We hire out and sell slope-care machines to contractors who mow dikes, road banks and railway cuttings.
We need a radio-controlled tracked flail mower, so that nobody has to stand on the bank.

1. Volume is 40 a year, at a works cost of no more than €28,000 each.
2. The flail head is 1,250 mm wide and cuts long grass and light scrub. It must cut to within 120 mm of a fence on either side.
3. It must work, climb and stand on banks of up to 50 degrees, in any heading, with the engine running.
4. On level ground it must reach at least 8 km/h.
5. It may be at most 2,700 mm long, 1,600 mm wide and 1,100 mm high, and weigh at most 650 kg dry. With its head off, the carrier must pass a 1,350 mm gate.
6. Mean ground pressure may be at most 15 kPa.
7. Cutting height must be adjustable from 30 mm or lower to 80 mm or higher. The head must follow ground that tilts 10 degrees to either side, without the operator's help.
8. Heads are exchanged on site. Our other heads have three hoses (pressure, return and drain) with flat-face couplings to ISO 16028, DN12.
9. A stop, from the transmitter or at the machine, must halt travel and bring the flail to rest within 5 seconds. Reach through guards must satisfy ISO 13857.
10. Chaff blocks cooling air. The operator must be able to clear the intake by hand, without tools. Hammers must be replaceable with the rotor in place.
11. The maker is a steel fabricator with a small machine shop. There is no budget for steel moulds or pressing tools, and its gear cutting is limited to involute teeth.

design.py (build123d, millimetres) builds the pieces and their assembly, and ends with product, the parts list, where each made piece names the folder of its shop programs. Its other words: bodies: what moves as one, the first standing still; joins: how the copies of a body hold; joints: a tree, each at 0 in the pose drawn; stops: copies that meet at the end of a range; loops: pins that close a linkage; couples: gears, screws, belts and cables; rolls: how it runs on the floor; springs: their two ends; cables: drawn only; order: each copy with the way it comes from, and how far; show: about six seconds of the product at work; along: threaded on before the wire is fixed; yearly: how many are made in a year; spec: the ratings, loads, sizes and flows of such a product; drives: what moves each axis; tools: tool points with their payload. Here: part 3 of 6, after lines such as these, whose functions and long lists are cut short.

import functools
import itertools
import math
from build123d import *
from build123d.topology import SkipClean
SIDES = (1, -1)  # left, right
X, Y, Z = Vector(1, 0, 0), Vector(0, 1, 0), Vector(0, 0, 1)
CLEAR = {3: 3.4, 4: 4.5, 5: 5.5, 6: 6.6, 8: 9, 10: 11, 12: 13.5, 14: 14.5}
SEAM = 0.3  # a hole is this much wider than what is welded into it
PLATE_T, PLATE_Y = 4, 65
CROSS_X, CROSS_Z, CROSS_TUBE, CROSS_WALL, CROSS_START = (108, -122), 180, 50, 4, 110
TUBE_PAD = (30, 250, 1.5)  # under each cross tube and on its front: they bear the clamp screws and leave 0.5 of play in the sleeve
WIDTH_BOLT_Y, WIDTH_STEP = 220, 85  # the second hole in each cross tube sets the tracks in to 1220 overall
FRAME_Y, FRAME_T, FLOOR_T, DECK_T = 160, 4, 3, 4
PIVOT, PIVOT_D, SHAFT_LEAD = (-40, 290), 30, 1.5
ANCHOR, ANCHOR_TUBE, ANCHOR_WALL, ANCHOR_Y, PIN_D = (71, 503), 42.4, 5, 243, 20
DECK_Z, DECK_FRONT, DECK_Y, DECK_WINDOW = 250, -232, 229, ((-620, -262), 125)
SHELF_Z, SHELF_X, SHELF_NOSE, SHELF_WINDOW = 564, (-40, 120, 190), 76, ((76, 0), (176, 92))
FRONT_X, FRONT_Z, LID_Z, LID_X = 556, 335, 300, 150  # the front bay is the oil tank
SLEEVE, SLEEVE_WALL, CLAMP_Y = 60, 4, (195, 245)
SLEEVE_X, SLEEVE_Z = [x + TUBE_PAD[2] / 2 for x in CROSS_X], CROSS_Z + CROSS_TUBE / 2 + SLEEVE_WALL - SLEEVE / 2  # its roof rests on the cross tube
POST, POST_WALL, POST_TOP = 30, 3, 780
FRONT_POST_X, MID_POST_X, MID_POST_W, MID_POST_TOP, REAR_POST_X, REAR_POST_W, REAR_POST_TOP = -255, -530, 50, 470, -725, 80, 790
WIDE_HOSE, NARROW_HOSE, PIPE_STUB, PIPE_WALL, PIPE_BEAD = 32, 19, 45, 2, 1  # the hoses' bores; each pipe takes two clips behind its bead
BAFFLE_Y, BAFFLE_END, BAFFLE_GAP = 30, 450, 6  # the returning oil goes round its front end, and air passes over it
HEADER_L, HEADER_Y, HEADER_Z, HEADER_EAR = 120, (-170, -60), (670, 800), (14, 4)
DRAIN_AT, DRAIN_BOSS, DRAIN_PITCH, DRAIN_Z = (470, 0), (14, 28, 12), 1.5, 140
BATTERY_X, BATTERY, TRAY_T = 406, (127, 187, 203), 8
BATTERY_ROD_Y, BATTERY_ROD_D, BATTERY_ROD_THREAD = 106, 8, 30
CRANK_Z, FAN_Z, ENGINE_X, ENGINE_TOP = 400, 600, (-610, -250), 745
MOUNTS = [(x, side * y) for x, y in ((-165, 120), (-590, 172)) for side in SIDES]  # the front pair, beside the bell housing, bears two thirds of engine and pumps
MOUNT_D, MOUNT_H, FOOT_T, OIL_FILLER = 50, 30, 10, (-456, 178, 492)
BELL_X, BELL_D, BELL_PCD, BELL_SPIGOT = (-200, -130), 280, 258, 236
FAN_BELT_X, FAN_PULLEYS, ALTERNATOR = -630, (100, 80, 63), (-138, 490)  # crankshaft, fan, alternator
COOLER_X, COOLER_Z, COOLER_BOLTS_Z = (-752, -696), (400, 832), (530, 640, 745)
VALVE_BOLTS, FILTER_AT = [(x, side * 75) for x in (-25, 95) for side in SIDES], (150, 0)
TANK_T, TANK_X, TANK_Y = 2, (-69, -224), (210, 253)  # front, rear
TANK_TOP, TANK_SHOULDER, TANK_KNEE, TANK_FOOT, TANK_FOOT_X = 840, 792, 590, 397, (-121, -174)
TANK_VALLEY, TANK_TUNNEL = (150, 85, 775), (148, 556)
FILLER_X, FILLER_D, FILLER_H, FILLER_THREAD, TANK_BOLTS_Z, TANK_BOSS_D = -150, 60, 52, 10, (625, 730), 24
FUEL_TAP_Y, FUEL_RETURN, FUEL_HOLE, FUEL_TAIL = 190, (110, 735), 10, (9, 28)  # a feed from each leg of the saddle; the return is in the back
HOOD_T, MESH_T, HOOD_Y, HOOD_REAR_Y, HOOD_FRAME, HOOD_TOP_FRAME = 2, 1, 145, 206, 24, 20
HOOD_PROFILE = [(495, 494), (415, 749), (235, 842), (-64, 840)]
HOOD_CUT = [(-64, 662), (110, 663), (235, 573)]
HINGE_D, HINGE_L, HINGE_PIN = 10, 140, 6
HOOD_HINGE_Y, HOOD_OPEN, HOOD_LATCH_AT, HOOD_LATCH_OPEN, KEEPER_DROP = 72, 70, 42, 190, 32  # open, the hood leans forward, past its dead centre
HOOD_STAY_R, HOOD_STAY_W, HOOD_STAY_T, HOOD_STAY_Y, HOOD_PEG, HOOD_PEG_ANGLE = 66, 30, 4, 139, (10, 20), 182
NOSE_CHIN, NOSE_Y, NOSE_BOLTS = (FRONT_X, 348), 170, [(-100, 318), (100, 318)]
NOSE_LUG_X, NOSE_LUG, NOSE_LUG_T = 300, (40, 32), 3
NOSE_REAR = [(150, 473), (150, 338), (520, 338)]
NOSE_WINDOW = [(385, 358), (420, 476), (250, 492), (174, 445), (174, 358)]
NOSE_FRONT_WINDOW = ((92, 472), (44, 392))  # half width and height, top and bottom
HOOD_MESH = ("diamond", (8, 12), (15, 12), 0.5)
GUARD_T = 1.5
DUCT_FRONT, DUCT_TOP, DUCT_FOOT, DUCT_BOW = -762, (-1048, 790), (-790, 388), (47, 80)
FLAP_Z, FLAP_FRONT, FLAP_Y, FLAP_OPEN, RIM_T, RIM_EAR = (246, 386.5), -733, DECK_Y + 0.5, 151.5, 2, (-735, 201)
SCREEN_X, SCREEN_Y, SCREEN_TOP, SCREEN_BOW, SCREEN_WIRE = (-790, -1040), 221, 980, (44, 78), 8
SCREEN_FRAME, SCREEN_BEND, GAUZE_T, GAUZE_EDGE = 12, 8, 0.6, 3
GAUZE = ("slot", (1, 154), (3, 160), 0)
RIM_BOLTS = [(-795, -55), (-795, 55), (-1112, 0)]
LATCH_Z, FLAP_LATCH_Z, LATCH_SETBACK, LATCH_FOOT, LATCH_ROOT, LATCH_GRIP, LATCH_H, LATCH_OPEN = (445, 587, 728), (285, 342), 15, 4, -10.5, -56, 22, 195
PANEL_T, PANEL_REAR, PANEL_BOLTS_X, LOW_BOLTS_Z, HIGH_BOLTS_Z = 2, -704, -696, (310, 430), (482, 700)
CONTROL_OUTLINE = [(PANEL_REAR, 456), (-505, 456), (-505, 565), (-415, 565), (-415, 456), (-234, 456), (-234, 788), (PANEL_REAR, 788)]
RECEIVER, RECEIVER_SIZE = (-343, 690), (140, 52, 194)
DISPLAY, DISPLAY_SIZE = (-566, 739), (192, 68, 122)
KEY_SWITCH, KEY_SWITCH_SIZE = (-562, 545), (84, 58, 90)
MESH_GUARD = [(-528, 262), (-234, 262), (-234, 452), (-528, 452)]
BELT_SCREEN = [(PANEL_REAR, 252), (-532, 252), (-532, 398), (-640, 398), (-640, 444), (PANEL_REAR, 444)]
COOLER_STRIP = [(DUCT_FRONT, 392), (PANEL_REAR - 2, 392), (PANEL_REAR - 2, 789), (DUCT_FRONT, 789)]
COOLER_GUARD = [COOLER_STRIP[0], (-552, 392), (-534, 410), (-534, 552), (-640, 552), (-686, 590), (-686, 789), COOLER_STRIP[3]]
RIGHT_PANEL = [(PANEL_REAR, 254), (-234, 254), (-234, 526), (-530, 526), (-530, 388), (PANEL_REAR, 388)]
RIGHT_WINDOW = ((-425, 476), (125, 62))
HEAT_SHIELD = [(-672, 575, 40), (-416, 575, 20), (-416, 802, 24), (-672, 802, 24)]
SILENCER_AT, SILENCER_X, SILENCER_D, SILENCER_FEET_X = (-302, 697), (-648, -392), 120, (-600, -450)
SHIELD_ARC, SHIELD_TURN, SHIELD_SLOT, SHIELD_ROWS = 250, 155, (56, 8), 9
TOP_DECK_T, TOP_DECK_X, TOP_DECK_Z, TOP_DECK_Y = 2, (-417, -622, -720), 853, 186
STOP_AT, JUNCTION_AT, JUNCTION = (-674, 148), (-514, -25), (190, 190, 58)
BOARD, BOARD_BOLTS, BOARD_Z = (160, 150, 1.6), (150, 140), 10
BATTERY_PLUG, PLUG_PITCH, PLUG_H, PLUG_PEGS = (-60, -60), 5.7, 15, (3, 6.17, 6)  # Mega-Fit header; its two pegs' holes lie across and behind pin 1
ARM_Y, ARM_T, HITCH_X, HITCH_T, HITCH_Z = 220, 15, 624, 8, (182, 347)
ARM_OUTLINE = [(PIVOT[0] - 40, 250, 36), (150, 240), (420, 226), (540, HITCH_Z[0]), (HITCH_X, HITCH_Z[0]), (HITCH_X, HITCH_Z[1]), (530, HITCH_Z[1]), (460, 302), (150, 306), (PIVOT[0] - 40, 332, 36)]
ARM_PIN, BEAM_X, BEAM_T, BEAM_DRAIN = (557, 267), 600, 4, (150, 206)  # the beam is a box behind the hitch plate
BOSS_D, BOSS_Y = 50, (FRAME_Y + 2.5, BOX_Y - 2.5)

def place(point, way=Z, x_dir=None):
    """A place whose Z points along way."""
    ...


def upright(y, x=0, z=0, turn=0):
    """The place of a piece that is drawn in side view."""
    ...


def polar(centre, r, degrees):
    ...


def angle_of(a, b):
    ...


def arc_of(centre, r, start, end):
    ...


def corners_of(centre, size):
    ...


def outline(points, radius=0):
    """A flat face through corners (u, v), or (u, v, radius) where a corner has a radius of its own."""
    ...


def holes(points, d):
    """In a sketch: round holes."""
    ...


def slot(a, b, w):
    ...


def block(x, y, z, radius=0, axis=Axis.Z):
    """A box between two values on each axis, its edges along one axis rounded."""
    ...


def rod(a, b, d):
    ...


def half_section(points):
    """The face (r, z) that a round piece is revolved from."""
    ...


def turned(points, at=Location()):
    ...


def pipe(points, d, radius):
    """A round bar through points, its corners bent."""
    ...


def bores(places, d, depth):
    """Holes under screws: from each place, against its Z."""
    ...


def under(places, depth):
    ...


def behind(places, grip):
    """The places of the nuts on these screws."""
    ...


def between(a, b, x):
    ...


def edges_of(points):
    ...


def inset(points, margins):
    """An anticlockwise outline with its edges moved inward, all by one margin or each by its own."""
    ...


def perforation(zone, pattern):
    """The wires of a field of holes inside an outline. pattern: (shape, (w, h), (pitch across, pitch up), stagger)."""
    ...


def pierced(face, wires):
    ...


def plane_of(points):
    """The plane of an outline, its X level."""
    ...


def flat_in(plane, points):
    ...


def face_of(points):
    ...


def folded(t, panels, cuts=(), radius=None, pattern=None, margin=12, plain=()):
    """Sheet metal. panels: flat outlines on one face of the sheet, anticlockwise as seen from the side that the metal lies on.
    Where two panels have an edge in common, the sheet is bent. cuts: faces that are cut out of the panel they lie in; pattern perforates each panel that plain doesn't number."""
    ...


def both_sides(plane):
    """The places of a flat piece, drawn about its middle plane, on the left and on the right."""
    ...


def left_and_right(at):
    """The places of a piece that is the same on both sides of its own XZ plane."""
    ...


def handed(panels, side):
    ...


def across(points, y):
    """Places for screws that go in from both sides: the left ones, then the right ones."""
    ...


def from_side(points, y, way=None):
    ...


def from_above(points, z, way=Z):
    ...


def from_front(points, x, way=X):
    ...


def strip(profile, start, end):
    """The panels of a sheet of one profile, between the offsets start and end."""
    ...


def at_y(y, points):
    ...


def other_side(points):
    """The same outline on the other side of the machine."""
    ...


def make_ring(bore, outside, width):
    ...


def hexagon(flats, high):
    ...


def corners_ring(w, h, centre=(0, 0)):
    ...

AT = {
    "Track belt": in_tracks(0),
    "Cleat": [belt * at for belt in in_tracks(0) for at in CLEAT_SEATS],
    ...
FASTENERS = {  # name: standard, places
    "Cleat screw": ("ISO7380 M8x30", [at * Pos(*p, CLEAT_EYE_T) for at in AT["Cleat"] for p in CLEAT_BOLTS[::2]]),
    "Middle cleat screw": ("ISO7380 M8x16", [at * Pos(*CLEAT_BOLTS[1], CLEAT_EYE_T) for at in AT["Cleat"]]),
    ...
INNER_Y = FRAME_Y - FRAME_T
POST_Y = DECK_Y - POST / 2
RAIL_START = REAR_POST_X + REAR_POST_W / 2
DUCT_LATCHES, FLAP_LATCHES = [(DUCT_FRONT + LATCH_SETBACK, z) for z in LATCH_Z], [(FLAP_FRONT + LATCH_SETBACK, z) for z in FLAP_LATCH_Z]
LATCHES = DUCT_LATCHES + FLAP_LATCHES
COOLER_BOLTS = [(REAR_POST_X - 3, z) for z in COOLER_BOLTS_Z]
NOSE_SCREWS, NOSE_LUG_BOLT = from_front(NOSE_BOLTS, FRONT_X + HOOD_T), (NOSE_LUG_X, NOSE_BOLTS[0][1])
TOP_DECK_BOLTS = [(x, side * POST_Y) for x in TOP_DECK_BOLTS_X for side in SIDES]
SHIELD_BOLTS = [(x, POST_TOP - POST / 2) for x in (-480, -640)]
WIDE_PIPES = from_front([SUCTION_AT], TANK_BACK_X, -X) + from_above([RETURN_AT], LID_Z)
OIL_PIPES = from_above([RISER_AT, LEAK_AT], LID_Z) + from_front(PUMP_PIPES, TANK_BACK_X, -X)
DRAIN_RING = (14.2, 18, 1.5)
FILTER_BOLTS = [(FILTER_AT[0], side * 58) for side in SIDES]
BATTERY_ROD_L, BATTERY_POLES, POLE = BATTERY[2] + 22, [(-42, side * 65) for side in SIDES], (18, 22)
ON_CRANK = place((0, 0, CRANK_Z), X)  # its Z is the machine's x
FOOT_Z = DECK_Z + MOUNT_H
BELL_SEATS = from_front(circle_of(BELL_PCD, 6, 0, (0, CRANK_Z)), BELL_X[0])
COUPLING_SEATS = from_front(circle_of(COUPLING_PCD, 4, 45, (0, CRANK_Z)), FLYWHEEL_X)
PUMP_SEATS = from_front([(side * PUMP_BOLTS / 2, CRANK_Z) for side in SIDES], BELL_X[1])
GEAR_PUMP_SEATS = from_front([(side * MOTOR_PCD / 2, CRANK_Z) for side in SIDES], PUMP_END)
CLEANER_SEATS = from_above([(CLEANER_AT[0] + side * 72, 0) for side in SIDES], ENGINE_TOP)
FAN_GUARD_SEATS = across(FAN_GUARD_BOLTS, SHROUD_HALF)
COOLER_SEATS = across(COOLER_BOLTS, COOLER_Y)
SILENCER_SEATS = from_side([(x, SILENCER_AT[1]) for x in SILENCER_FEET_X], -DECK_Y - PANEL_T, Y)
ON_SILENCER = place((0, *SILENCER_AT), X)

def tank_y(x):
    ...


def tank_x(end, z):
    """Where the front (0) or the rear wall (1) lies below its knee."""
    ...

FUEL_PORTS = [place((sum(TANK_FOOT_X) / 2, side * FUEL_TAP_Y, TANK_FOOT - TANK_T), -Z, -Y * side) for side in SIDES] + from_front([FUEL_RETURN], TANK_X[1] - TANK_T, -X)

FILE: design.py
FUEL_FITTINGS, FITTING_THREAD, TAP_TAIL_Z = under(FUEL_PORTS, -DRAIN_BOSS[2] - DRAIN_RING[2]), 10, 23


def hose_fitting(body, tail):
    """Its thread, hexagon and barbed tail, which starts at that place."""
    d, length = FUEL_TAIL
    barbs = [p for k in range(4) for p in ((d / 2 - 0.5, 10 + k * 4.5), (d / 2, 10 + k * 4.5))]
    with BuildPart() as fitting:
        Cylinder(DRAIN_BOSS[0] / 2, FITTING_THREAD, align=(Align.CENTER, Align.CENTER, Align.MAX))
        add([hexagon(19, 6), *body, turned([(0, 0), (d / 2 - 0.5, 0), *barbs, (d / 2 - 0.5, length), (0, length)], tail)])
    return fitting.part


TAP_TAIL = place((8, 0, TAP_TAIL_Z), X)


def make_fuel_tap():
    return hose_fitting([rod((0, 0, 0), (0, 0, 33), 18), rod((0, 0, TAP_TAIL_Z), (-15, 0, TAP_TAIL_Z), 8), block((-18, -15), (-20, 6), (TAP_TAIL_Z - 5, TAP_TAIL_Z + 5), 3, Axis.X)], TAP_TAIL)


def make_fuel_nipple():
    return hose_fitting([], Location())


def make_tank_tunnel():
    inner, roof = TANK_TUNNEL
    feet, tops = [(x, inner, TANK_FOOT) for x in TANK_FOOT_X], [(tank_x(end, roof), inner, roof) for end in (0, 1)]
    half = [[feet[0], feet[1], *((x, tank_y(x), TANK_FOOT) for x in TANK_FOOT_X[::-1])], [feet[1], feet[0], *tops]]
    with BuildPart() as tunnel:
        add(folded(TANK_T, [[*other_side(tops)[::-1], *tops[::-1]], *half, *handed(half, -1)]))
        add(bores(FUEL_PORTS[:2], FUEL_HOLE, TANK_T), mode=Mode.SUBTRACT)
    return tunnel.part


def make_filler_neck():
    return make_ring(FILLER_D - 6, FILLER_D, FILLER_H)


def make_filler_cap(neck):
    """A vented screw cap; the neck's rim is z = 0."""
    with BuildPart() as cap:
        revolve(half_section([(0, 0), (neck / 2, 0), (neck / 2, -FILLER_THREAD), (neck / 2 + 4, -FILLER_THREAD), (neck / 2 + 4, 1), (neck / 2, 4), (0, 5)]), Axis.Z)
        with PolarLocations(neck / 2 + 4.5, 20):
            Cylinder(2, 30, mode=Mode.SUBTRACT)
    return cap.part


TANK_BOSS_L = TANK_X[1] - TANK_T - FRONT_POST_X - POST / 2


def make_tank_boss():
    return make_ring(8, TANK_BOSS_D, TANK_BOSS_L)


HEADER_X, HEADER_NECK = TANK_X[0] + TANK_T + TANK_BOSS_L, (40, 16)
HEADER_TOP = Vector(HEADER_X + HEADER_L / 2, sum(HEADER_Y) / 2, HEADER_Z[1])
HEADER_OUTLET = Vector(HEADER_X + HEADER_L + 30, HEADER_TOP.Y, HEADER_Z[0] + 22)
HEADER_SEATS = from_front([(y + way * HEADER_EAR[0], sum(HEADER_Z) / 2) for y, way in zip(HEADER_Y, (-1, 1))], HEADER_X + HEADER_EAR[1])


def make_header_tank():
    """Keeps the oil tank in the chassis brimful, and takes the litre by which the oil swells. Its vent and its pick-up are in the middle,
    so that the one stays dry and the other covered on a bank of 50 degrees"""
    middle, reach = sum(HEADER_Z) / 2, HEADER_EAR[0] + TANK_BOSS_D / 2
    with BuildPart() as tank:
        add(block((HEADER_X, HEADER_X + HEADER_L), HEADER_Y, HEADER_Z, 10, Axis.X))
        add([block((HEADER_X, HEADER_X + HEADER_EAR[1]), (HEADER_Y[0] - reach, HEADER_Y[1] + reach), (middle - 20, middle + 20), 8, Axis.X), rod(HEADER_TOP, HEADER_TOP + Z * HEADER_NECK[1], HEADER_NECK[0])])
        add([rod(HEADER_OUTLET - X * 30, HEADER_OUTLET, NARROW_HOSE), rod((HEADER_X + HEADER_L, HEADER_TOP.Y, middle), (HEADER_X + HEADER_L + 4, HEADER_TOP.Y, middle), 26)])  # outlet, sight glass
        add(bores(HEADER_SEATS, CLEAR[8], HEADER_EAR[1]), mode=Mode.SUBTRACT)
    return tank.part


# ---- Hood

HOOD_OUTLINE = HOOD_PROFILE + HOOD_CUT
HOOD_KNEE_X = HOOD_PROFILE[2][0]
HOOD_RAKE = (HOOD_REAR_Y - HOOD_Y) / (HOOD_KNEE_X - HOOD_PROFILE[3][0])


def on_hood(points, raked=None):
    """Points of the side view, on the hood's left side: square at the front, raked outward behind its knee."""
    return [Vector(x, HOOD_Y + HOOD_RAKE * (HOOD_KNEE_X - x) * (x < HOOD_KNEE_X if raked is None else raked), z) for x, z in points]


def hood_facets(points):
    """An outline that crosses the knee twice, as its two facets, seen from outside."""
    ring = []
    for a, b in edges_of(points):
        ring += [a, between(a, b, HOOD_KNEE_X)] if (a[0] - HOOD_KNEE_X) * (b[0] - HOOD_KNEE_X) < 0 else [a]
    return [on_hood([p for p in ring if (p[0] - HOOD_KNEE_X) * way >= 0])[::-1] for way in SIDES]

def hood_side(side):
    window = inset(HOOD_OUTLINE, [HOOD_FRAME] * 3 + [36] + [HOOD_FRAME] * 3)
    with BuildPart() as frame:
        add(folded(HOOD_T, handed(hood_facets(HOOD_OUTLINE), side), [face_of(w) for w in handed([on_hood(window, raked) for raked in (0, 1)], side)]))
    return frame.part


def make_hood_left_side():
    return hood_side(1)


def make_hood_right_side():
    return hood_side(-1)


def lining(panels, margin):
    """Mesh that lies behind a frame."""
    with BuildPart() as mesh:
        add(folded(MESH_T, [panel[::-1] for panel in panels], radius=1.5 * HOOD_T - MESH_T, pattern=HOOD_MESH, margin=margin), clean=False)
    return mesh.part


def hood_side_mesh(side):
    return lining(handed(hood_facets(inset(HOOD_OUTLINE, [14] * 3 + [26] + [14] * 3)), side), 7)


def make_hood_left_mesh():
    return hood_side_mesh(1)


def make_hood_right_mesh():
    return hood_side_mesh(-1)


def hood_top_panels(margin, foot=0):
    edge = on_hood(HOOD_PROFILE)
    edge[0], edge[-1] = (a + (b - a).normalized() * back for a, b, back in ((edge[0], edge[1], foot), (edge[-1], edge[-2], margin)))
    edge = [p - Y * margin for p in edge]
    return [[a, b, *other_side([a, b])] for a, b in zip(edge, edge[1:])]


def make_hood_top():
    with BuildPart() as frame:
        add(folded(HOOD_T, hood_top_panels(0), [face_of(panel) for panel in hood_top_panels(HOOD_TOP_FRAME, -5)]))
    return frame.part


def make_hood_bar():
    """Welded between the legs of the hood's top once that is folded; it carries the hinges."""
    edge = [hood_top_panels(HOOD_TOP_FRAME, foot)[0][0] for foot in (0, HOOD_TOP_FRAME)]
    with BuildPart() as bar:
        extrude(face_of(edge + other_side(edge)), HOOD_T, dir=plane_of(edge + other_side(edge)).z_dir)
    return bar.part


def make_hood_top_mesh():
    return lining(hood_top_panels(10, 10), 8)


HOOD_HINGE = polar(HOOD_PROFILE[0], HOOD_T + HINGE_D / 2, angle_of(NOSE_CHIN, HOOD_PROFILE[1]) - 90)  # in the seam between hood and nose


def make_hood_stay():
    """A quadrant inside the hood: the end of its slot holds the hood open"""
    end = HOOD_PEG_ANGLE + HOOD_OPEN
    with BuildPart() as stay:
        with BuildSketch():
            SlotArc(arc_of(HOOD_HINGE, HOOD_STAY_R, 100, end), HOOD_STAY_W)
            SlotArc(arc_of(HOOD_HINGE, HOOD_STAY_R, HOOD_PEG_ANGLE - 2, end), HOOD_PEG[0] + 1, mode=Mode.SUBTRACT)
            add(outline([*HOOD_PROFILE[:2], (FRONT_X, HOOD_PROFILE[1][1]), (FRONT_X, HOOD_PROFILE[0][1])]), mode=Mode.SUBTRACT)
        extrude(amount=HOOD_STAY_T / 2, both=True)
    return stay.part


def make_hood_peg():
    with BuildPart() as peg:
        Cylinder(HOOD_PEG[0] / 2, HOOD_PEG[1], align=(Align.CENTER, Align.CENTER, Align.MIN))
    return peg.part


NOSE_TOP = [p - Z * 0.45 for p in on_hood([HOOD_CUT[2], HOOD_PROFILE[0]])]  # just under the hood's edge, for the seam
NOSE_CORNER = Vector(NOSE_CHIN[0], NOSE_Y, NOSE_CHIN[1])
NOSE_SIDE = plane_of([*NOSE_TOP, NOSE_CORNER])
NOSE_FRONT = [NOSE_CORNER, NOSE_TOP[1], *other_side([NOSE_CORNER, NOSE_TOP[1]])]


def on_nose(points):
    return [Vector(x, 0, z) + Y * ((NOSE_SIDE.origin - Vector(x, 0, z)).dot(NOSE_SIDE.z_dir) / NOSE_SIDE.z_dir.Y) for x, z in points]


NOSE_FRONT_HOLE = [Vector(NOSE_CHIN[0] + (NOSE_TOP[1].X - NOSE_CHIN[0]) * (z - NOSE_CHIN[1]) / (NOSE_TOP[1].Z - NOSE_CHIN[1]), y, z) for y, z in NOSE_FRONT_WINDOW[::-1]]
NOSE_FRONT_HOLE += other_side(NOSE_FRONT_HOLE)


def hood_latch():
    """The places of the left latch's anchor on the nose, of its keeper on the hood, and of the strap between them."""
    way, span = (NOSE_TOP[1] - NOSE_TOP[0]).normalized(), LATCH_ROOT - LATCH_GRIP
    side, cheek = (Plane(NOSE_TOP[0] + way * HOOD_LATCH_AT + out * HOOD_T, x_dir=out.cross(way), z_dir=out) for out in (Y, NOSE_SIDE.z_dir))
    keeper = side.location * Pos(KEEPER_DROP, 0, 0)
    grip = cheek.to_local_coords((keeper * Pos(LATCH_GRIP, 0, LATCH_H)).position)
    tilt = math.asin((grip.Z - LATCH_H) / span)
    anchor = cheek.location * Pos(grip.X + span * math.cos(tilt) - LATCH_ROOT, 0, 0)
    return anchor, keeper, anchor * Pos(LATCH_ROOT, 0, LATCH_H) * Rot(0, math.degrees(tilt), 0) * Pos(-LATCH_ROOT, 0, -LATCH_H)


HOOD_ANCHORS, HOOD_KEEPER_PLACES, HOOD_STRAP_PLACES = map(left_and_right, hood_latch())
IN_STAY = at_y(HOOD_STAY_Y, [polar(HOOD_HINGE, HOOD_STAY_R, HOOD_PEG_ANGLE)])[0]
HOOD_PEGS = left_and_right(place(IN_STAY - NOSE_SIDE.z_dir * NOSE_SIDE.to_local_coords(IN_STAY).Z, -NOSE_SIDE.z_dir))


def make_nose_lug():
    """An angle under the nose's left cheek, about x = 0; turned round, it is the right one."""
    (w, leg), z = NOSE_LUG, NOSE_REAR[1][1]
    with BuildPart() as lug:
        add(folded(NOSE_LUG_T, strip([(0, FRAME_Y, z - leg), (0, FRAME_Y, z), (0, FRAME_Y + leg, z)], -X * w / 2, X * w / 2), radius=NOSE_LUG_T))
        add(bores(from_side([(0, NOSE_LUG_BOLT[1])], FRAME_Y + NOSE_LUG_T), CLEAR[6], NOSE_LUG_T), mode=Mode.SUBTRACT)
    return lug.part


def make_nose():
    cheek, window = [*NOSE_TOP, NOSE_CORNER, *on_nose(NOSE_REAR[::-1])], on_nose(NOSE_WINDOW)
    chin = [Vector(FRONT_X, side * (INNER_Y - 10), z) for side, z in ((1, NOSE_CHIN[1]), (-1, NOSE_CHIN[1]), (-1, LID_Z), (1, LID_Z))]
    with BuildPart() as nose:
        add(folded(HOOD_T, [[*NOSE_FRONT, chin[1], chin[0]], chin, cheek, other_side(cheek)], [face_of(w) for w in (window, other_side(window), NOSE_FRONT_HOLE)]))
        add(bores(NOSE_SCREWS + HOOD_ANCHORS, CLEAR[6], HOOD_T), mode=Mode.SUBTRACT)
    return nose.part


def window_mesh(window):
    with BuildPart() as mesh:
        extrude(Pos(0, 0, -MESH_T / 2) * pierced(outline(inset(window, -9)), perforation(window, HOOD_MESH)), MESH_T, dir=Z, clean=False)
    return mesh.part


def make_nose_side_mesh():
    return window_mesh(flat_in(NOSE_SIDE, on_nose(NOSE_WINDOW[::-1])))


def make_nose_front_mesh():
    return window_mesh(flat_in(plane_of(NOSE_FRONT), NOSE_FRONT_HOLE))


# ---- Cooling duct and screen box

def bowed(x, z, half=DECK_Y, bow=DUCT_BOW):
    """A wall of three facets across the machine that bows to the rear, from left to right."""
    return [Vector(x, half, z), Vector(x - bow[0], bow[1], z), Vector(x - bow[0], -bow[1], z), Vector(x, -half, z)]


def rear_shell(low, high, front):
    """The panels of a bowed wall with a return on each side."""
    low, high = ([Vector(front, ring[0].Y, ring[0].Z), *ring, Vector(front, ring[3].Y, ring[3].Z)] for ring in (low, high))
    return [[low[k], low[k + 1], high[k + 1], high[k]] for k in range(5)]


REAR_LATCHES = across(DUCT_LATCHES, DECK_Y + GUARD_T) + across(FLAP_LATCHES, DECK_Y)
LATCH_PLACES = REAR_LATCHES + HOOD_ANCHORS
KEEPER_PLACES = across(DUCT_LATCHES, DECK_Y + GUARD_T) + across(FLAP_LATCHES, FLAP_Y + GUARD_T) + HOOD_KEEPER_PLACES


def make_duct():
    with BuildPart() as duct:
        add(folded(GUARD_T, rear_shell(bowed(*DUCT_FOOT), bowed(*DUCT_TOP), DUCT_FRONT)))
    return duct.part


def make_flap():
    with BuildPart() as flap:
        add(folded(GUARD_T, rear_shell(*(bowed(DUCT_FOOT[0], z, FLAP_Y) for z in FLAP_Z), FLAP_FRONT)))
    return flap.part


HINGE_X = DUCT_FOOT[0] - DUCT_BOW[0] - GUARD_T - HINGE_D / 2
DUCT_SLOPE = math.atan2(DUCT_FOOT[0] - DUCT_TOP[0], DUCT_TOP[1] - DUCT_FOOT[1])
HINGE_Z = DUCT_FOOT[1] - (GUARD_T + HINGE_D / 2) * math.tan(DUCT_SLOPE / 2)  # in the corner between flap and duct
HINGES = [upright(0, HINGE_X, HINGE_Z), *(upright(side * HOOD_HINGE_Y, *HOOD_HINGE) for side in SIDES)]


def make_hinge_pin():
    """With the two outer knuckles, which are welded to the duct or the nose."""
    with BuildPart() as piece:
        Cylinder(HINGE_D / 2, HINGE_L)
        add(turned(corners_ring(3, 0.6 * HINGE_L, (HINGE_PIN / 2 + 1.5, 0))), mode=Mode.SUBTRACT)
    return piece.part


def make_hinge_barrel():
    with BuildPart() as piece:
        Cylinder(HINGE_D / 2, 0.6 * HINGE_L - 0.4)
        Hole(HINGE_PIN / 2 + 0.05)
    return piece.part


def make_latch_anchor():
    """About its screw."""
    with BuildPart() as anchor:
        add([block((-LATCH_SETBACK, 10), (-14, 14), (0, LATCH_FOOT), 2), block((LATCH_ROOT - 4.5, LATCH_ROOT + 4.5), (-6.5, 6.5), (LATCH_FOOT, LATCH_H + 5))])
        add(rod((LATCH_ROOT, -15, LATCH_H), (LATCH_ROOT, 15, LATCH_H), 5))
        add(bores([Pos(0, 0, LATCH_FOOT)], CLEAR[6], LATCH_FOOT), mode=Mode.SUBTRACT)
    return anchor.part


def make_latch_strap():
    """The rubber loop with its T handle, as stretched."""
    with BuildPart() as strap:
        add([rod((LATCH_ROOT, side * 6.7, LATCH_H), (LATCH_ROOT, side * 15, LATCH_H), 12) for side in SIDES] + [rod((LATCH_GRIP, -19, LATCH_H), (LATCH_GRIP, 19, LATCH_H), 12)])
        add([rod((LATCH_ROOT, side * 10.8, LATCH_H), (LATCH_GRIP, side * 10.8, LATCH_H), 7) for side in SIDES])
        add(rod((LATCH_ROOT, -16, LATCH_H), (LATCH_ROOT, 16, LATCH_H), 5.1), mode=Mode.SUBTRACT)
    return strap.part


def make_latch_keeper():
    """About the latch's screw. The handle is stretched over its lip."""
    x = LATCH_GRIP + 6
    hook = [(x - 6, 0), (x + 14, 0), (x + 14, 3), (x + 5, 3), (x + 5, LATCH_H + 5), (x, LATCH_H + 5), (x - 1, LATCH_H + 3.7), (x, LATCH_H + 1.3), (x, 3), (x - 6, 3)]
    with BuildPart() as keeper:
        extrude(face_of(at_y(0, hook)), 6, both=True)
    return keeper.part


SCREEN_FOOT = DUCT_TOP[1] + 2 * RIM_T
SCREEN_PLAN = [(p.X, p.Y) for p in bowed(SCREEN_X[1], 0, SCREEN_Y, SCREEN_BOW) + bowed(SCREEN_X[0], 0, SCREEN_Y, SCREEN_BOW)[::-1]]


def make_duct_rim():
    """One is welded on the duct, which hangs by its ears on the rear posts, and one under the screen box."""
    back = [(p.X, p.Y) for p in bowed(DUCT_TOP[0] - 8, 0, DECK_Y + 7)]
    x, ear = RIM_BOLTS[-1][0], [(COOLER_X[0] - 0.5, RIM_EAR[1]), RIM_EAR, (RIM_EAR[0], DECK_Y + 7)]
    with BuildPart() as rim:
        with BuildSketch():
            add(outline([*ear, *back[:2], (back[1][0], 18), (x - 12, 14), (x - 12, -14), (back[2][0], -18), *back[2:], *((u, -v) for u, v in reversed(ear))], 4))
            add([outline(inset(SCREEN_PLAN, 12), 8), *holes(RIM_BOLTS, CLEAR[6])], mode=Mode.SUBTRACT)
        extrude(amount=RIM_T)
    return rim.part


def screen_walls(edge=0):
    """The panels of the screen box's back and of its front, their free edges set in this far."""
    low, top, front = SCREEN_FOOT + edge, SCREEN_TOP - edge, bowed(SCREEN_X[0], 0, SCREEN_Y, SCREEN_BOW)[::-1]
    front = [a + (b - a).normalized() * edge * free for a, b, free in zip(front, front[1:] + front[2:3], (1, 0, 0, 1))]
    return rear_shell(*(bowed(SCREEN_X[1], z, SCREEN_Y, SCREEN_BOW) for z in (low, top)), SCREEN_X[0] - edge), strip(front, Z * low, Z * top)


def screen_frame(panels):
    windows = [plane.location * outline(inset(flat_in(plane, panel), SCREEN_FRAME), 4) for panel, plane in zip(panels, map(plane_of, panels))]
    with BuildPart() as frame:
        add(folded(MESH_T, panels, windows, SCREEN_BEND))
    return frame.part


def make_screen_back():
    return screen_frame(screen_walls()[0])


def make_screen_front():
    return screen_frame(screen_walls()[1])


def make_screen_lid():
    with BuildPart() as lid:
        with BuildSketch():
            add(outline(inset(SCREEN_PLAN, -MESH_T - 3), 5))
            add(outline(inset(SCREEN_PLAN, SCREEN_FRAME), 4), mode=Mode.SUBTRACT)
        extrude(amount=MESH_T)
    return lid.part


def gauze(panels, radius):
    """Bonded inside a frame, once that is coated."""
    with BuildPart() as mesh:
        add(folded(GAUZE_T, [panel[::-1] for panel in panels], radius=radius, pattern=GAUZE, margin=SCREEN_FRAME - GAUZE_EDGE), clean=False)
    return mesh.part


def make_back_gauze():
    return gauze(screen_walls(GAUZE_EDGE)[0], SCREEN_BEND - GAUZE_T)


def make_front_gauze():
    return gauze(screen_walls(GAUZE_EDGE)[1], SCREEN_BEND + MESH_T)


def make_lid_gauze():
    with BuildPart() as mesh:
        field = [Rot(0, 0, 90) * w for w in perforation([(y, -x) for x, y in inset(SCREEN_PLAN, SCREEN_FRAME)], (GAUZE[0], (GAUZE[1][0], 62), (GAUZE[2][0], 66), 0))]
        extrude(pierced(outline(inset(SCREEN_PLAN, GAUZE_EDGE), 5), field), GAUZE_T, dir=-Z, clean=False)
    return mesh.part


SCREEN_HOOP_R = 12
SCREEN_HOOP = inset(SCREEN_PLAN, [-MESH_T - SCREEN_WIRE / 2 - gap for gap in (0, 0, 0, 0, 7, 7, 7, 0)])  # clear of the front wall's corners
HOOP_PATH = [(SCREEN_HOOP[5][0], 0.5), *SCREEN_HOOP[6:], *SCREEN_HOOP[:6], (SCREEN_HOOP[5][0], -0.5)]


def make_screen_hoop():
    with BuildPart() as hoop:
        add(pipe(HOOP_PATH, SCREEN_WIRE, SCREEN_HOOP_R))
    return hoop.part


# ---- Side panels, top deck and electrics

def panel(points, t, bolts, radius=4, cuts=(), field=()):
    """A flat panel in side view, with holes for M6."""
    with BuildPart() as sheet:
        extrude(Pos(0, 0, -t / 2) * pierced(outline(points, radius).cut(*holes(bolts, CLEAR[6]), *cuts).face(), field), t, dir=Z, clean=False)
    return sheet.part


CONTROL_BOLTS = [(x, z) for x in (FRONT_POST_X, PANEL_BOLTS_X) for z in HIGH_BOLTS_Z]
MESH_GUARD_BOLTS = [(x, z) for x in (FRONT_POST_X, MID_POST_X + 12) for z in LOW_BOLTS_Z]
BELT_SCREEN_BOLTS = [(MID_POST_X - 12, LOW_BOLTS_Z[0]), *((PANEL_BOLTS_X, z) for z in LOW_BOLTS_Z)]
COOLER_GUARD_BOLTS = [(MID_POST_X - 12, LOW_BOLTS_Z[1])]
RIGHT_PANEL_BOLTS = [*MESH_GUARD_BOLTS, (FRONT_POST_X, HIGH_BOLTS_Z[0]), (PANEL_BOLTS_X, LOW_BOLTS_Z[0])]
UNIT_BOLTS = {"Receiver": corners_of((RECEIVER[0], RECEIVER[1] - 20), (100, 110)), "Display": corners_of((DISPLAY[0], DISPLAY[1] - 22), (150, 40)), "Key switch": [(KEY_SWITCH[0], KEY_SWITCH[1] + side * 28) for side in SIDES]}
UNIT_Y = DECK_Y + PANEL_T
UNIT_SEATS = {name: from_side(points, UNIT_Y, -Y) for name, points in UNIT_BOLTS.items()}
PLUG_SLOT, GUARD_HOLES = ((-622, 603), (-526, 603), 18), ("round", (5, 5), (9, 7.8), 0.5)


def make_control_panel():
    return panel(CONTROL_OUTLINE, PANEL_T, CONTROL_BOLTS + [p for points in UNIT_BOLTS.values() for p in points], 6, [slot(*PLUG_SLOT)])


def make_mesh_guard():
    return panel(MESH_GUARD, GUARD_T, MESH_GUARD_BOLTS, field=perforation(inset(MESH_GUARD, [14, 30, 14, 20]), ("slot", (36, 3.5), (41, 7), 0)))


def make_belt_screen():
    return panel(BELT_SCREEN, GUARD_T, BELT_SCREEN_BOLTS, field=perforation(inset(BELT_SCREEN, [8, 16, 6, 6, 8, 22]), GUARD_HOLES))


def make_cooler_strip():
    return panel(COOLER_STRIP, GUARD_T, DUCT_LATCHES, cuts=holes(COOLER_BOLTS, CLEAR[8]))


def make_cooler_guard():
    wing = [(-706, 402), (-550, 402), (-550, 544), (-642, 544), (-692, 586), (-692, 780), (-706, 780)]
    return panel(COOLER_GUARD, GUARD_T, DUCT_LATCHES + COOLER_GUARD_BOLTS, cuts=holes(COOLER_BOLTS, CLEAR[8]), field=perforation(wing, ("round", (6, 6), (11, 9.5), 0.5)))


def make_right_panel():
    return panel(RIGHT_PANEL, PANEL_T, RIGHT_PANEL_BOLTS, 8, [outline(corners_ring(*RIGHT_WINDOW[1], RIGHT_WINDOW[0]), 8)])


def make_heat_shield():
    return panel(HEAT_SHIELD, PANEL_T, SHIELD_BOLTS, cuts=holes([(x, SILENCER_AT[1]) for x in SILENCER_FEET_X], CLEAR[8]))


def unit_case(centre, size, radius):
    case = block((centre[0] - size[0] / 2, centre[0] + size[0] / 2), (UNIT_Y, UNIT_Y + size[1]), (centre[1] - size[2] / 2, centre[1] + size[2] / 2), radius, Axis.Y)
    return case.chamfer(3, None, case.faces().sort_by(Axis.Y)[-1].edges())


def sunk_screws(places, d):
    """What the sunk heads of a bought unit's own screws leave of its face."""
    return [at * piece for at in places for piece in (turned([(0, 0), (0, -1), (d / 2 - 0.5, -1), (d / 2 - 0.5, -3), (d / 2, -3), (d / 2, 0)]), Pos(0, 0, -3) * hexagon(0.35 * d, 2))]


def make_receiver():
    """Radio receiver with its stub aerial, status window and multi-pole socket."""
    (x, z), (w, deep, h) = RECEIVER, RECEIVER_SIZE
    with BuildPart() as unit:
        add([unit_case(RECEIVER, RECEIVER_SIZE, 10), rod((x + 35, UNIT_Y + 22, z + h / 2), (x + 35, UNIT_Y + 22, z + h / 2 + 40), 12),
             block((x - 48, x + 48), (UNIT_Y + 4, UNIT_Y + 46), (z - h / 2 - 10, z - h / 2), 5)])
        add(block((x + 8, x + 52), (UNIT_Y + deep - 1.5, UNIT_Y + deep), (z - 46, z + 78), 3, Axis.Y), mode=Mode.SUBTRACT)
        add(bores(UNIT_SEATS["Receiver"], 6, 12) + sunk_screws(from_side(corners_of(RECEIVER, (w - 22, h - 22)), UNIT_Y + deep), 9), mode=Mode.SUBTRACT)
    return unit.part


PLUG_TOP = RECEIVER[1] - RECEIVER_SIZE[2] / 2 - 10
PLUG_FOOT = PLUG_TOP - 104


def make_receiver_plug():
    x = RECEIVER[0]
    with BuildPart() as plug:
        add([block((x - 47, x + 47), (UNIT_Y + 4, UNIT_Y + 47), (PLUG_TOP - 26, PLUG_TOP), 5), rod((x, UNIT_Y + 26, PLUG_TOP - 80), (x, UNIT_Y + 26, PLUG_FOOT), 30)])
        extrude(face_of(at_y(UNIT_Y + 6, [(x - 42, PLUG_TOP - 26), (x + 42, PLUG_TOP - 26), (x + 30, PLUG_TOP - 86), (x - 30, PLUG_TOP - 86)])), 39, dir=Y)
    return plug.part


DISPLAY_PLUGS = [Vector(DISPLAY[0] + k * 42 - 8, UNIT_Y + 30, DISPLAY[1] - DISPLAY_SIZE[2] / 2 - 52) for k in (-1, 0, 1)]
DISPLAY_WINDOW = (126, 44)


def make_display():
    """The controller, with its screen, four keys and three plugs."""
    (x, z), face = DISPLAY, UNIT_Y + DISPLAY_SIZE[1]
    with BuildPart() as unit:
        add([unit_case(DISPLAY, DISPLAY_SIZE, 8), *(rod((x + k * 30, face - 1, z - 28), (x + k * 30, face + 2.5, z - 28), 19) for k in (-1.5, -0.5, 0.5, 1.5))])
        add([block((p.X - 15, p.X + 15), (p.Y - 14, p.Y + 14), (p.Z, p.Z + 53), 4) for p in DISPLAY_PLUGS])
        add([block((x - DISPLAY_WINDOW[0] / 2, x + DISPLAY_WINDOW[0] / 2), (face - 2, face), (z - 8, z - 8 + DISPLAY_WINDOW[1])), *bores(UNIT_SEATS["Display"], 6, 12)], mode=Mode.SUBTRACT)
    return unit.part


def make_display_glass():
    (x, z), face = DISPLAY, UNIT_Y + DISPLAY_SIZE[1]
    with BuildPart() as glass:
        add(block((x - DISPLAY_WINDOW[0] / 2 + 1, x + DISPLAY_WINDOW[0] / 2 - 1), (face - 2, face - 0.5), (z - 7, z - 9 + DISPLAY_WINDOW[1])))
    return glass.part


def make_key_switch():
    (x, z), face = KEY_SWITCH, UNIT_Y + KEY_SWITCH_SIZE[1]
    with BuildPart() as unit:
        add([unit_case(KEY_SWITCH, KEY_SWITCH_SIZE, 8), block((x - 28, x + 28), (face - 1, face + 3), (z - 28, z + 28), 4, Axis.Y), rod((x, face, z), (x, face + 12, z), 32), block((x - 3, x + 3), (face + 12, face + 30), (z - 14, z + 14), 2, Axis.Y)])
        add(bores(UNIT_SEATS["Key switch"], 6, 12), mode=Mode.SUBTRACT)
    return unit.part


JUNCTION_Z = POST_TOP + TOP_DECK_T
JUNCTION_SEATS = from_above(corners_of(JUNCTION_AT, (JUNCTION[0] - 20, JUNCTION[1] - 20)), JUNCTION_Z, -Z)
LID_SEATS = from_above(corners_of(JUNCTION_AT, (JUNCTION[0] - 20, JUNCTION[1] - 20)), JUNCTION_Z + JUNCTION[2])
BOARD_HOLES = [(k * BOARD_BOLTS[0] / 2, side * BOARD_BOLTS[1] / 2) for side in SIDES for k in (-1, 0, 1)]
BOARD_SEATS = from_above([(JUNCTION_AT[0] + u, JUNCTION_AT[1] + v) for u, v in BOARD_HOLES], JUNCTION_Z + BOARD_Z)
GLANDS = [Vector(JUNCTION_AT[0] + u, JUNCTION_AT[1] + JUNCTION[1] / 2, JUNCTION_Z + z) for z in (44, 18) for u in (-56, -22, 12)] + [Vector(JUNCTION_AT[0] + 52, JUNCTION_AT[1] + JUNCTION[1] / 2, JUNCTION_Z + z) for z in (44, 18)]
STOP_Z = TOP_DECK_Z + TOP_DECK_T
STOP_SEATS = from_above([(STOP_AT[0] + side * 20, STOP_AT[1] + side * 27) for side in SIDES], STOP_Z, -Z)


LOOM_WINDOW, GROMMET_D = (150, 80, (-515, 152)), 20
GROMMETS = [Pos(STOP_AT[0], 60, STOP_Z), place((TOP_DECK_X[1] + TOP_DECK_T, 130, GLANDS[0].Z), X)]


def make_grommet():
    r, t = GROMMET_D / 2, TOP_DECK_T
    with BuildPart() as grommet:
        revolve(half_section([(7.5, 1.5), (7.5, -t - 2), (r, -t - 2), (r + 1, -t), (r, -t), (r, 0), (r + 3, 0), (r + 2, 1.5)]), Axis.Z)
    return grommet.part


def edge_trim(opening, t):
    """Rubber channel on the edge of a cut-out in a sheet whose face is z = 0; opening(m) is that cut-out, m wider all round."""
    with BuildPart() as trim:
        for margin, low, high in ((3, 0, 1.5), (0, -t, 0), (1, -t - 1.5, -t)):
            extrude(Pos(0, 0, low) * opening(margin).cut(opening(-2)), high - low, dir=Z)
    return trim.part


def make_window_trim():
    return edge_trim(lambda m: outline(corners_ring(LOOM_WINDOW[0] + 2 * m, LOOM_WINDOW[1] + 2 * m), 10 + m), TOP_DECK_T)


def make_slot_trim():
    return edge_trim(lambda m: slot((0, 0), (PLUG_SLOT[1][0] - PLUG_SLOT[0][0], 0), PLUG_SLOT[2] + 2 * m), PANEL_T)


def make_top_deck():
    front, riser, rear = TOP_DECK_X
    step = [Vector(riser, side * TOP_DECK_Y, POST_TOP) for side in SIDES]
    shelf = [(front, -DECK_Y, POST_TOP), (front, DECK_Y, POST_TOP), (riser, DECK_Y, POST_TOP), *step, (riser, -DECK_Y, POST_TOP)]
    with BuildPart() as deck:
        add(folded(TOP_DECK_T, [shelf, *strip(at_y(0, [(riser, POST_TOP), (riser, TOP_DECK_Z), (rear, TOP_DECK_Z)]), Y * TOP_DECK_Y, -Y * TOP_DECK_Y)]))
        add(bores(from_above(TOP_DECK_BOLTS, JUNCTION_Z) + under(JUNCTION_SEATS, -TOP_DECK_T), CLEAR[6], TOP_DECK_T) + bores(under(STOP_SEATS, -TOP_DECK_T), CLEAR[4], TOP_DECK_T), mode=Mode.SUBTRACT)
        add([Pos(0, 0, POST_TOP) * Solid.extrude(outline(corners_ring(*LOOM_WINDOW), 10), Z * TOP_DECK_T), *bores(GROMMETS, GROMMET_D, TOP_DECK_T)], mode=Mode.SUBTRACT)
        add([hole for y, d in ((-135, 24), (-85, 12), (-55, 12)) for hole in bores(from_above([(STOP_AT[0], y)], STOP_Z), d, TOP_DECK_T)], mode=Mode.SUBTRACT)
    return deck.part


def junction_block(margin, low, high, radius):
    (x, y), (w, d, _) = JUNCTION_AT, JUNCTION
    return block((x - w / 2 + margin, x + w / 2 - margin), (y - d / 2 + margin, y + d / 2 - margin), (JUNCTION_Z + low, JUNCTION_Z + high), radius)


def make_junction_box():
    with BuildPart() as box:
        add(junction_block(0, 0, JUNCTION[2], 8))
        add(junction_block(3, 3, JUNCTION[2], 5), mode=Mode.SUBTRACT)
        add([rod(at.position, at.position + Z * JUNCTION[2], 16) for at in JUNCTION_SEATS] + bores(BOARD_SEATS, 8, BOARD_Z - 1))
        add([turned([(0, -1), (12, -1), (12, 6), (10, 6), (10, 10), (11.5, 10), (11.5, 22), (8, 27), (0, 27)], place(p, Y)) for p in GLANDS])
        add([rod(p - Y * 4, p + Y * 28, 11) for p in GLANDS] + bores(JUNCTION_SEATS, 6, 14) + bores(LID_SEATS, 4, 14) + bores(BOARD_SEATS, 3, 8), mode=Mode.SUBTRACT)
    return box.part


def make_junction_lid():
    with BuildPart() as lid:
        add(junction_block(0, JUNCTION[2], JUNCTION[2] + 4, 8))
        add(bores(under(LID_SEATS, -4), CLEAR[4], 4), mode=Mode.SUBTRACT)
    return lid.part


def make_valve_board():
    """Fuses, the two stop relays and the output stages for valves and fuel solenoid"""
    with BuildPart() as board:
        with BuildSketch():
            Rectangle(*BOARD[:2])
            add(holes(BOARD_HOLES, 3.2), mode=Mode.SUBTRACT)
            add(holes([(BATTERY_PLUG[0] + side * PLUG_PEGS[1], BATTERY_PLUG[1] - PLUG_PEGS[2]) for side in SIDES], PLUG_PEGS[0]), mode=Mode.SUBTRACT)
        extrude(amount=BOARD[2])
    return board.part


def stop_block(low, high):
    return block((STOP_AT[0] - 34, STOP_AT[0] + 34), (STOP_AT[1] - 34, STOP_AT[1] + 34), (STOP_Z + low, STOP_Z + high), 6)


def make_stop_base():
    with BuildPart() as base:
        add([stop_block(0, 27), rod((STOP_AT[0], STOP_AT[1] - 34, STOP_Z + 13), (STOP_AT[0], STOP_AT[1] - 56, STOP_Z + 13), 20)])
        add(bores(STOP_SEATS, 4, 13), mode=Mode.SUBTRACT)
    return base.part


def make_stop_cover():
    with BuildPart() as cover:
        add([stop_block(27, 55), rod((*STOP_AT, STOP_Z + 55), (*STOP_AT, STOP_Z + 66), 30)])
        add(sunk_screws(from_above(corners_of(STOP_AT, (54, 54)), STOP_Z + 55), 7), mode=Mode.SUBTRACT)
    return cover.part


def make_stop_button():
    with BuildPart() as button:
        add(turned([(0, 66), (14, 66), (14, 76), (20, 79), (20, 89), (16, 93), (0, 94)], Pos(*STOP_AT, STOP_Z)))
    return button.part


AT |= {
    "Chassis side": [upright(side * (FRAME_Y - FRAME_T / 2)) for side in SIDES],
    "Tank baffle": [upright(BAFFLE_Y)],
    "Oil cap": [Pos(HEADER_TOP + Z * HEADER_NECK[1])],
    "Sleeve": [upright(0, x, SLEEVE_Z) for x in SLEEVE_X],
    "Engine deck": [Pos(0, 0, DECK_Z - DECK_T)],
    "Front post": [Pos(FRONT_POST_X, side * POST_Y, DECK_Z) for side in SIDES],
    "Middle post": [Pos(MID_POST_X, side * POST_Y, DECK_Z) for side in SIDES],
    "Rear post": [Pos(REAR_POST_X, side * POST_Y, DECK_Z) for side in SIDES],
    "Left rail": from_front([(POST_Y, POST_TOP - POST / 2)], RAIL_START),
    "Right rail": from_front([(-POST_Y, POST_TOP - POST / 2)], RAIL_START),
    "Cross shaft": from_side([ANCHOR], 5 - ANCHOR_Y, Y),
    "Anchor pin": across([ANCHOR], ANCHOR_Y),
    "Valve shelf": [Pos(0, 0, SHELF_Z - DECK_T)],
    "Post sleeve": across(COOLER_BOLTS, POST_Y - POST / 2),
    "Suction pipe": WIDE_PIPES[:1],
    "Return pipe": WIDE_PIPES[1:],
    "Oil pipe": OIL_PIPES,
    "Drain boss": from_above([DRAIN_AT], DRAIN_Z),

    "Drain ring": from_above([DRAIN_AT], DRAIN_Z, -Z),
    "Drain plug": from_above([DRAIN_AT], DRAIN_Z - DRAIN_RING[2], -Z),
    "Rivet nut": (from_side(CONTROL_BOLTS + MESH_GUARD_BOLTS + BELT_SCREEN_BOLTS + LATCHES, DECK_Y) + from_side(COOLER_GUARD_BOLTS + RIGHT_PANEL_BOLTS + SHIELD_BOLTS + LATCHES, -DECK_Y)
                  + from_above(TOP_DECK_BOLTS, POST_TOP) + from_front(NOSE_BOLTS, FRONT_X) + across([NOSE_LUG_BOLT], FRAME_Y)),
    "Fuel port": FUEL_PORTS,
    "Fuel ring": under(FUEL_PORTS, -DRAIN_BOSS[2]),
    "Fuel tap": FUEL_FITTINGS[:2],
    "Fuel nipple": FUEL_FITTINGS[2:],
    "Battery tray": [Pos(BATTERY_X, 0, LID_Z)],
    "Battery rod": from_above([(BATTERY_X, side * BATTERY_ROD_Y) for side in SIDES], LID_Z + 0.5),
    "Battery clamp": [Pos(BATTERY_X, 0, LID_Z + BATTERY[2])],
    "Battery": [Pos(BATTERY_X, 0, LID_Z)],
    "Plus terminal": [Pos(BATTERY_X, 0, LID_Z + BATTERY[2]) * Pos(*BATTERY_POLES[0])],
    "Minus terminal": [Pos(BATTERY_X, 0, LID_Z + BATTERY[2]) * Pos(*BATTERY_POLES[1])],
    "Alternator shaft": from_front([ALTERNATOR], 0),
    "Fan guard": [Pos(0, 0, FAN_Z) * Rot(turn, 0, 0) for turn in (0, 180)],
    "Cooler baffle": [place((COOLER_X[0], 0, 0), X)],
    "Fan": [place((0, 0, FAN_Z), X)],
    "Fan belt": [place((FAN_BELT_X, 0, 0), X)],
    "Engine mount": from_above(MOUNTS, DECK_Z),
    "Bell housing": [ON_CRANK * Pos(0, 0, BELL_X[0])],
    "Silencer shield": [ON_SILENCER * Pos(0, 0, sum(SILENCER_X) / 2) * Rot(0, 0, SHIELD_TURN)],
    "Filler neck": from_above([(FILLER_X, 0)], TANK_VALLEY[2]),
    "Fuel cap": from_above([(FILLER_X, 0)], TANK_VALLEY[2] + FILLER_H),
    "Tank boss": from_front([(side * POST_Y, z) for side in SIDES for z in TANK_BOLTS_Z], TANK_X[1] - TANK_T, -X) + under(HEADER_SEATS, HEADER_EAR[1] + TANK_BOSS_L),
    "Hood stay": [upright(side * HOOD_STAY_Y) for side in SIDES],
    "Hood peg": HOOD_PEGS,
    "Nose lug": [Pos(NOSE_LUG_X, 0, 0) * Rot(0, 0, turn) for turn in (0, 180)],
    "Nose side mesh": both_sides(NOSE_SIDE.offset(-MESH_T / 2)),
    "Nose front mesh": [plane_of(NOSE_FRONT).offset(-MESH_T / 2).location],
    "Hinge pin": HINGES,
    "Hinge barrel": HINGES,
    "Latch anchor": LATCH_PLACES,
    "Latch strap": REAR_LATCHES + HOOD_STRAP_PLACES,
    "Latch keeper": KEEPER_PLACES,
    "Duct rim": [Pos(0, 0, DUCT_TOP[1] + k * RIM_T) for k in (0, 1)],
    "Screen lid": [Pos(0, 0, SCREEN_TOP)],
    "Lid gauze": [Pos(0, 0, SCREEN_TOP)],
    "Screen hoop": [Pos(0, 0, z) for z in (SCREEN_FOOT + SCREEN_WIRE / 2, SCREEN_TOP - SCREEN_WIRE / 2)],
    "Control panel": [upright(DECK_Y + PANEL_T / 2)],
    "Mesh guard": [upright(DECK_Y + GUARD_T / 2)],
    "Belt screen": [upright(DECK_Y + GUARD_T / 2)],
    "Cooler strip": [upright(DECK_Y + GUARD_T / 2)],
    "Cooler guard": [upright(-DECK_Y - GUARD_T / 2)],
    "Right panel": [upright(-DECK_Y - PANEL_T / 2)],
    "Heat shield": [upright(-DECK_Y - PANEL_T / 2)],
    "Grommet": GROMMETS,
    "Window trim": from_above([LOOM_WINDOW[2]], JUNCTION_Z),
    "Slot trim": from_side([PLUG_SLOT[0]], UNIT_Y),
    "Valve board": [Pos(*JUNCTION_AT, JUNCTION_Z + BOARD_Z)],
}
CLAMP_POINTS = [(x, side * y) for side in SIDES for x in SLEEVE_X for y in CLAMP_Y]
WIDTH_BOLTS = [place((x + SLEEVE / 2, side * WIDTH_BOLT_Y, CROSS_Z), X) for side in SIDES for x in SLEEVE_X]
FASTENERS |= {
    "Clamp screw": ("ISO4017 M10x20", from_above(CLAMP_POINTS, CROSS_Z - CROSS_TUBE / 2 - TUBE_PAD[2] - 20, -Z)),
    "Clamp nut": ("ISO4032 M10", from_above(CLAMP_POINTS, SLEEVE_Z - SLEEVE / 2, -Z)),
    "Width bolt": ("ISO4017 M12x80", WIDTH_BOLTS),
    "Width nut": ("ISO7040 M12", behind(WIDTH_BOLTS, SLEEVE)),
    "Battery nut": ("ISO7040 M8", under(AT["Battery rod"], 0.5 - BATTERY[2] - PLATE_T)),
    "Upper mount nut": ("ISO7040 M10", from_above(MOUNTS, FOOT_Z + FOOT_T)),
    "Lower mount nut": ("ISO7040 M10", from_above(MOUNTS, DECK_Z - DECK_T, -Z)),
    "Coupling screw": ("ISO4762 M8x25", under(COUPLING_SEATS, -10)),
    "Bell screw": ("ISO4762 M8x25", under(BELL_SEATS, -12)),
    "Pump screw": ("ISO4762 M12x35", under(PUMP_SEATS, -14)),
    "Gear pump screw": ("ISO4762 M10x25", under(GEAR_PUMP_SEATS, -12)),
    "Valve screw": ("ISO4017 M8x20", from_above(VALVE_BOLTS + FILTER_BOLTS, SHELF_Z + 8)),
    "Shelf nut": ("ISO4032 M8", from_above(VALVE_BOLTS + FILTER_BOLTS, SHELF_Z - DECK_T, -Z)),
    "Fan guard screw": ("ISO7380 M6x12", under(FAN_GUARD_SEATS, -GUARD_T)),
    "Cooler screw": ("ISO4017 M8x45", under(COOLER_SEATS, -POST - GUARD_T)),
    "Cleaner screw": ("ISO4017 M8x16", under(CLEANER_SEATS, -6)),
    "Silencer screw": ("ISO4017 M8x16", under(SILENCER_SEATS, -PANEL_T)),
    "Tank screw": ("ISO4017 M8x40", under(AT["Tank boss"][:-len(HEADER_SEATS)], -TANK_BOSS_L - POST)),
    "Header screw": ("ISO4017 M8x16", HEADER_SEATS),
    "Nose screw": ("ISO7380 M6x16", NOSE_SCREWS + across([NOSE_LUG_BOLT], FRAME_Y + NOSE_LUG_T)),
    "Latch screw": ("ISO7380 M6x20", under(LATCH_PLACES, -LATCH_FOOT)),
    "Latch nut": ("ISO7040 M6", behind(HOOD_ANCHORS, HOOD_T)),
    "Rim screw": ("ISO7380 M6x16", from_above(RIM_BOLTS, SCREEN_FOOT)),
    "Rim nut": ("ISO7040 M6", from_above(RIM_BOLTS, DUCT_TOP[1], -Z)),
    "Panel screw": ("ISO7380 M6x16", from_side(CONTROL_BOLTS, UNIT_Y) + from_side(MESH_GUARD_BOLTS + BELT_SCREEN_BOLTS, DECK_Y + GUARD_T)
                    + from_side(COOLER_GUARD_BOLTS, -DECK_Y - GUARD_T) + from_side(RIGHT_PANEL_BOLTS + SHIELD_BOLTS, -UNIT_Y)),
    "Unit screw": ("ISO7380 M6x12", under([at for seats in UNIT_SEATS.values() for at in seats], -PANEL_T)),
    "Deck screw": ("ISO7380 M6x16", from_above(TOP_DECK_BOLTS, JUNCTION_Z)),
    "Junction screw": ("ISO7380 M6x12", under(JUNCTION_SEATS, -TOP_DECK_T)),
    "Lid screw": ("ISO4762 M4x12", under(LID_SEATS, -4)),
    "Board screw": ("ISO4762 M3x8", under(BOARD_SEATS, -BOARD[2])),
    "Stop screw": ("ISO4762 M4x12", under(STOP_SEATS, -TOP_DECK_T)),
}


# ---- Lift

def make_lift_arm():
    with BuildPart() as arm:
        with BuildSketch():
            add(outline(ARM_OUTLINE))
            add(holes([PIVOT], BOSS_D + SEAM) + holes([ARM_PIN], PIN_D + SEAM), mode=Mode.SUBTRACT)
        extrude(amount=ARM_T / 2, both=True)
    return arm.part
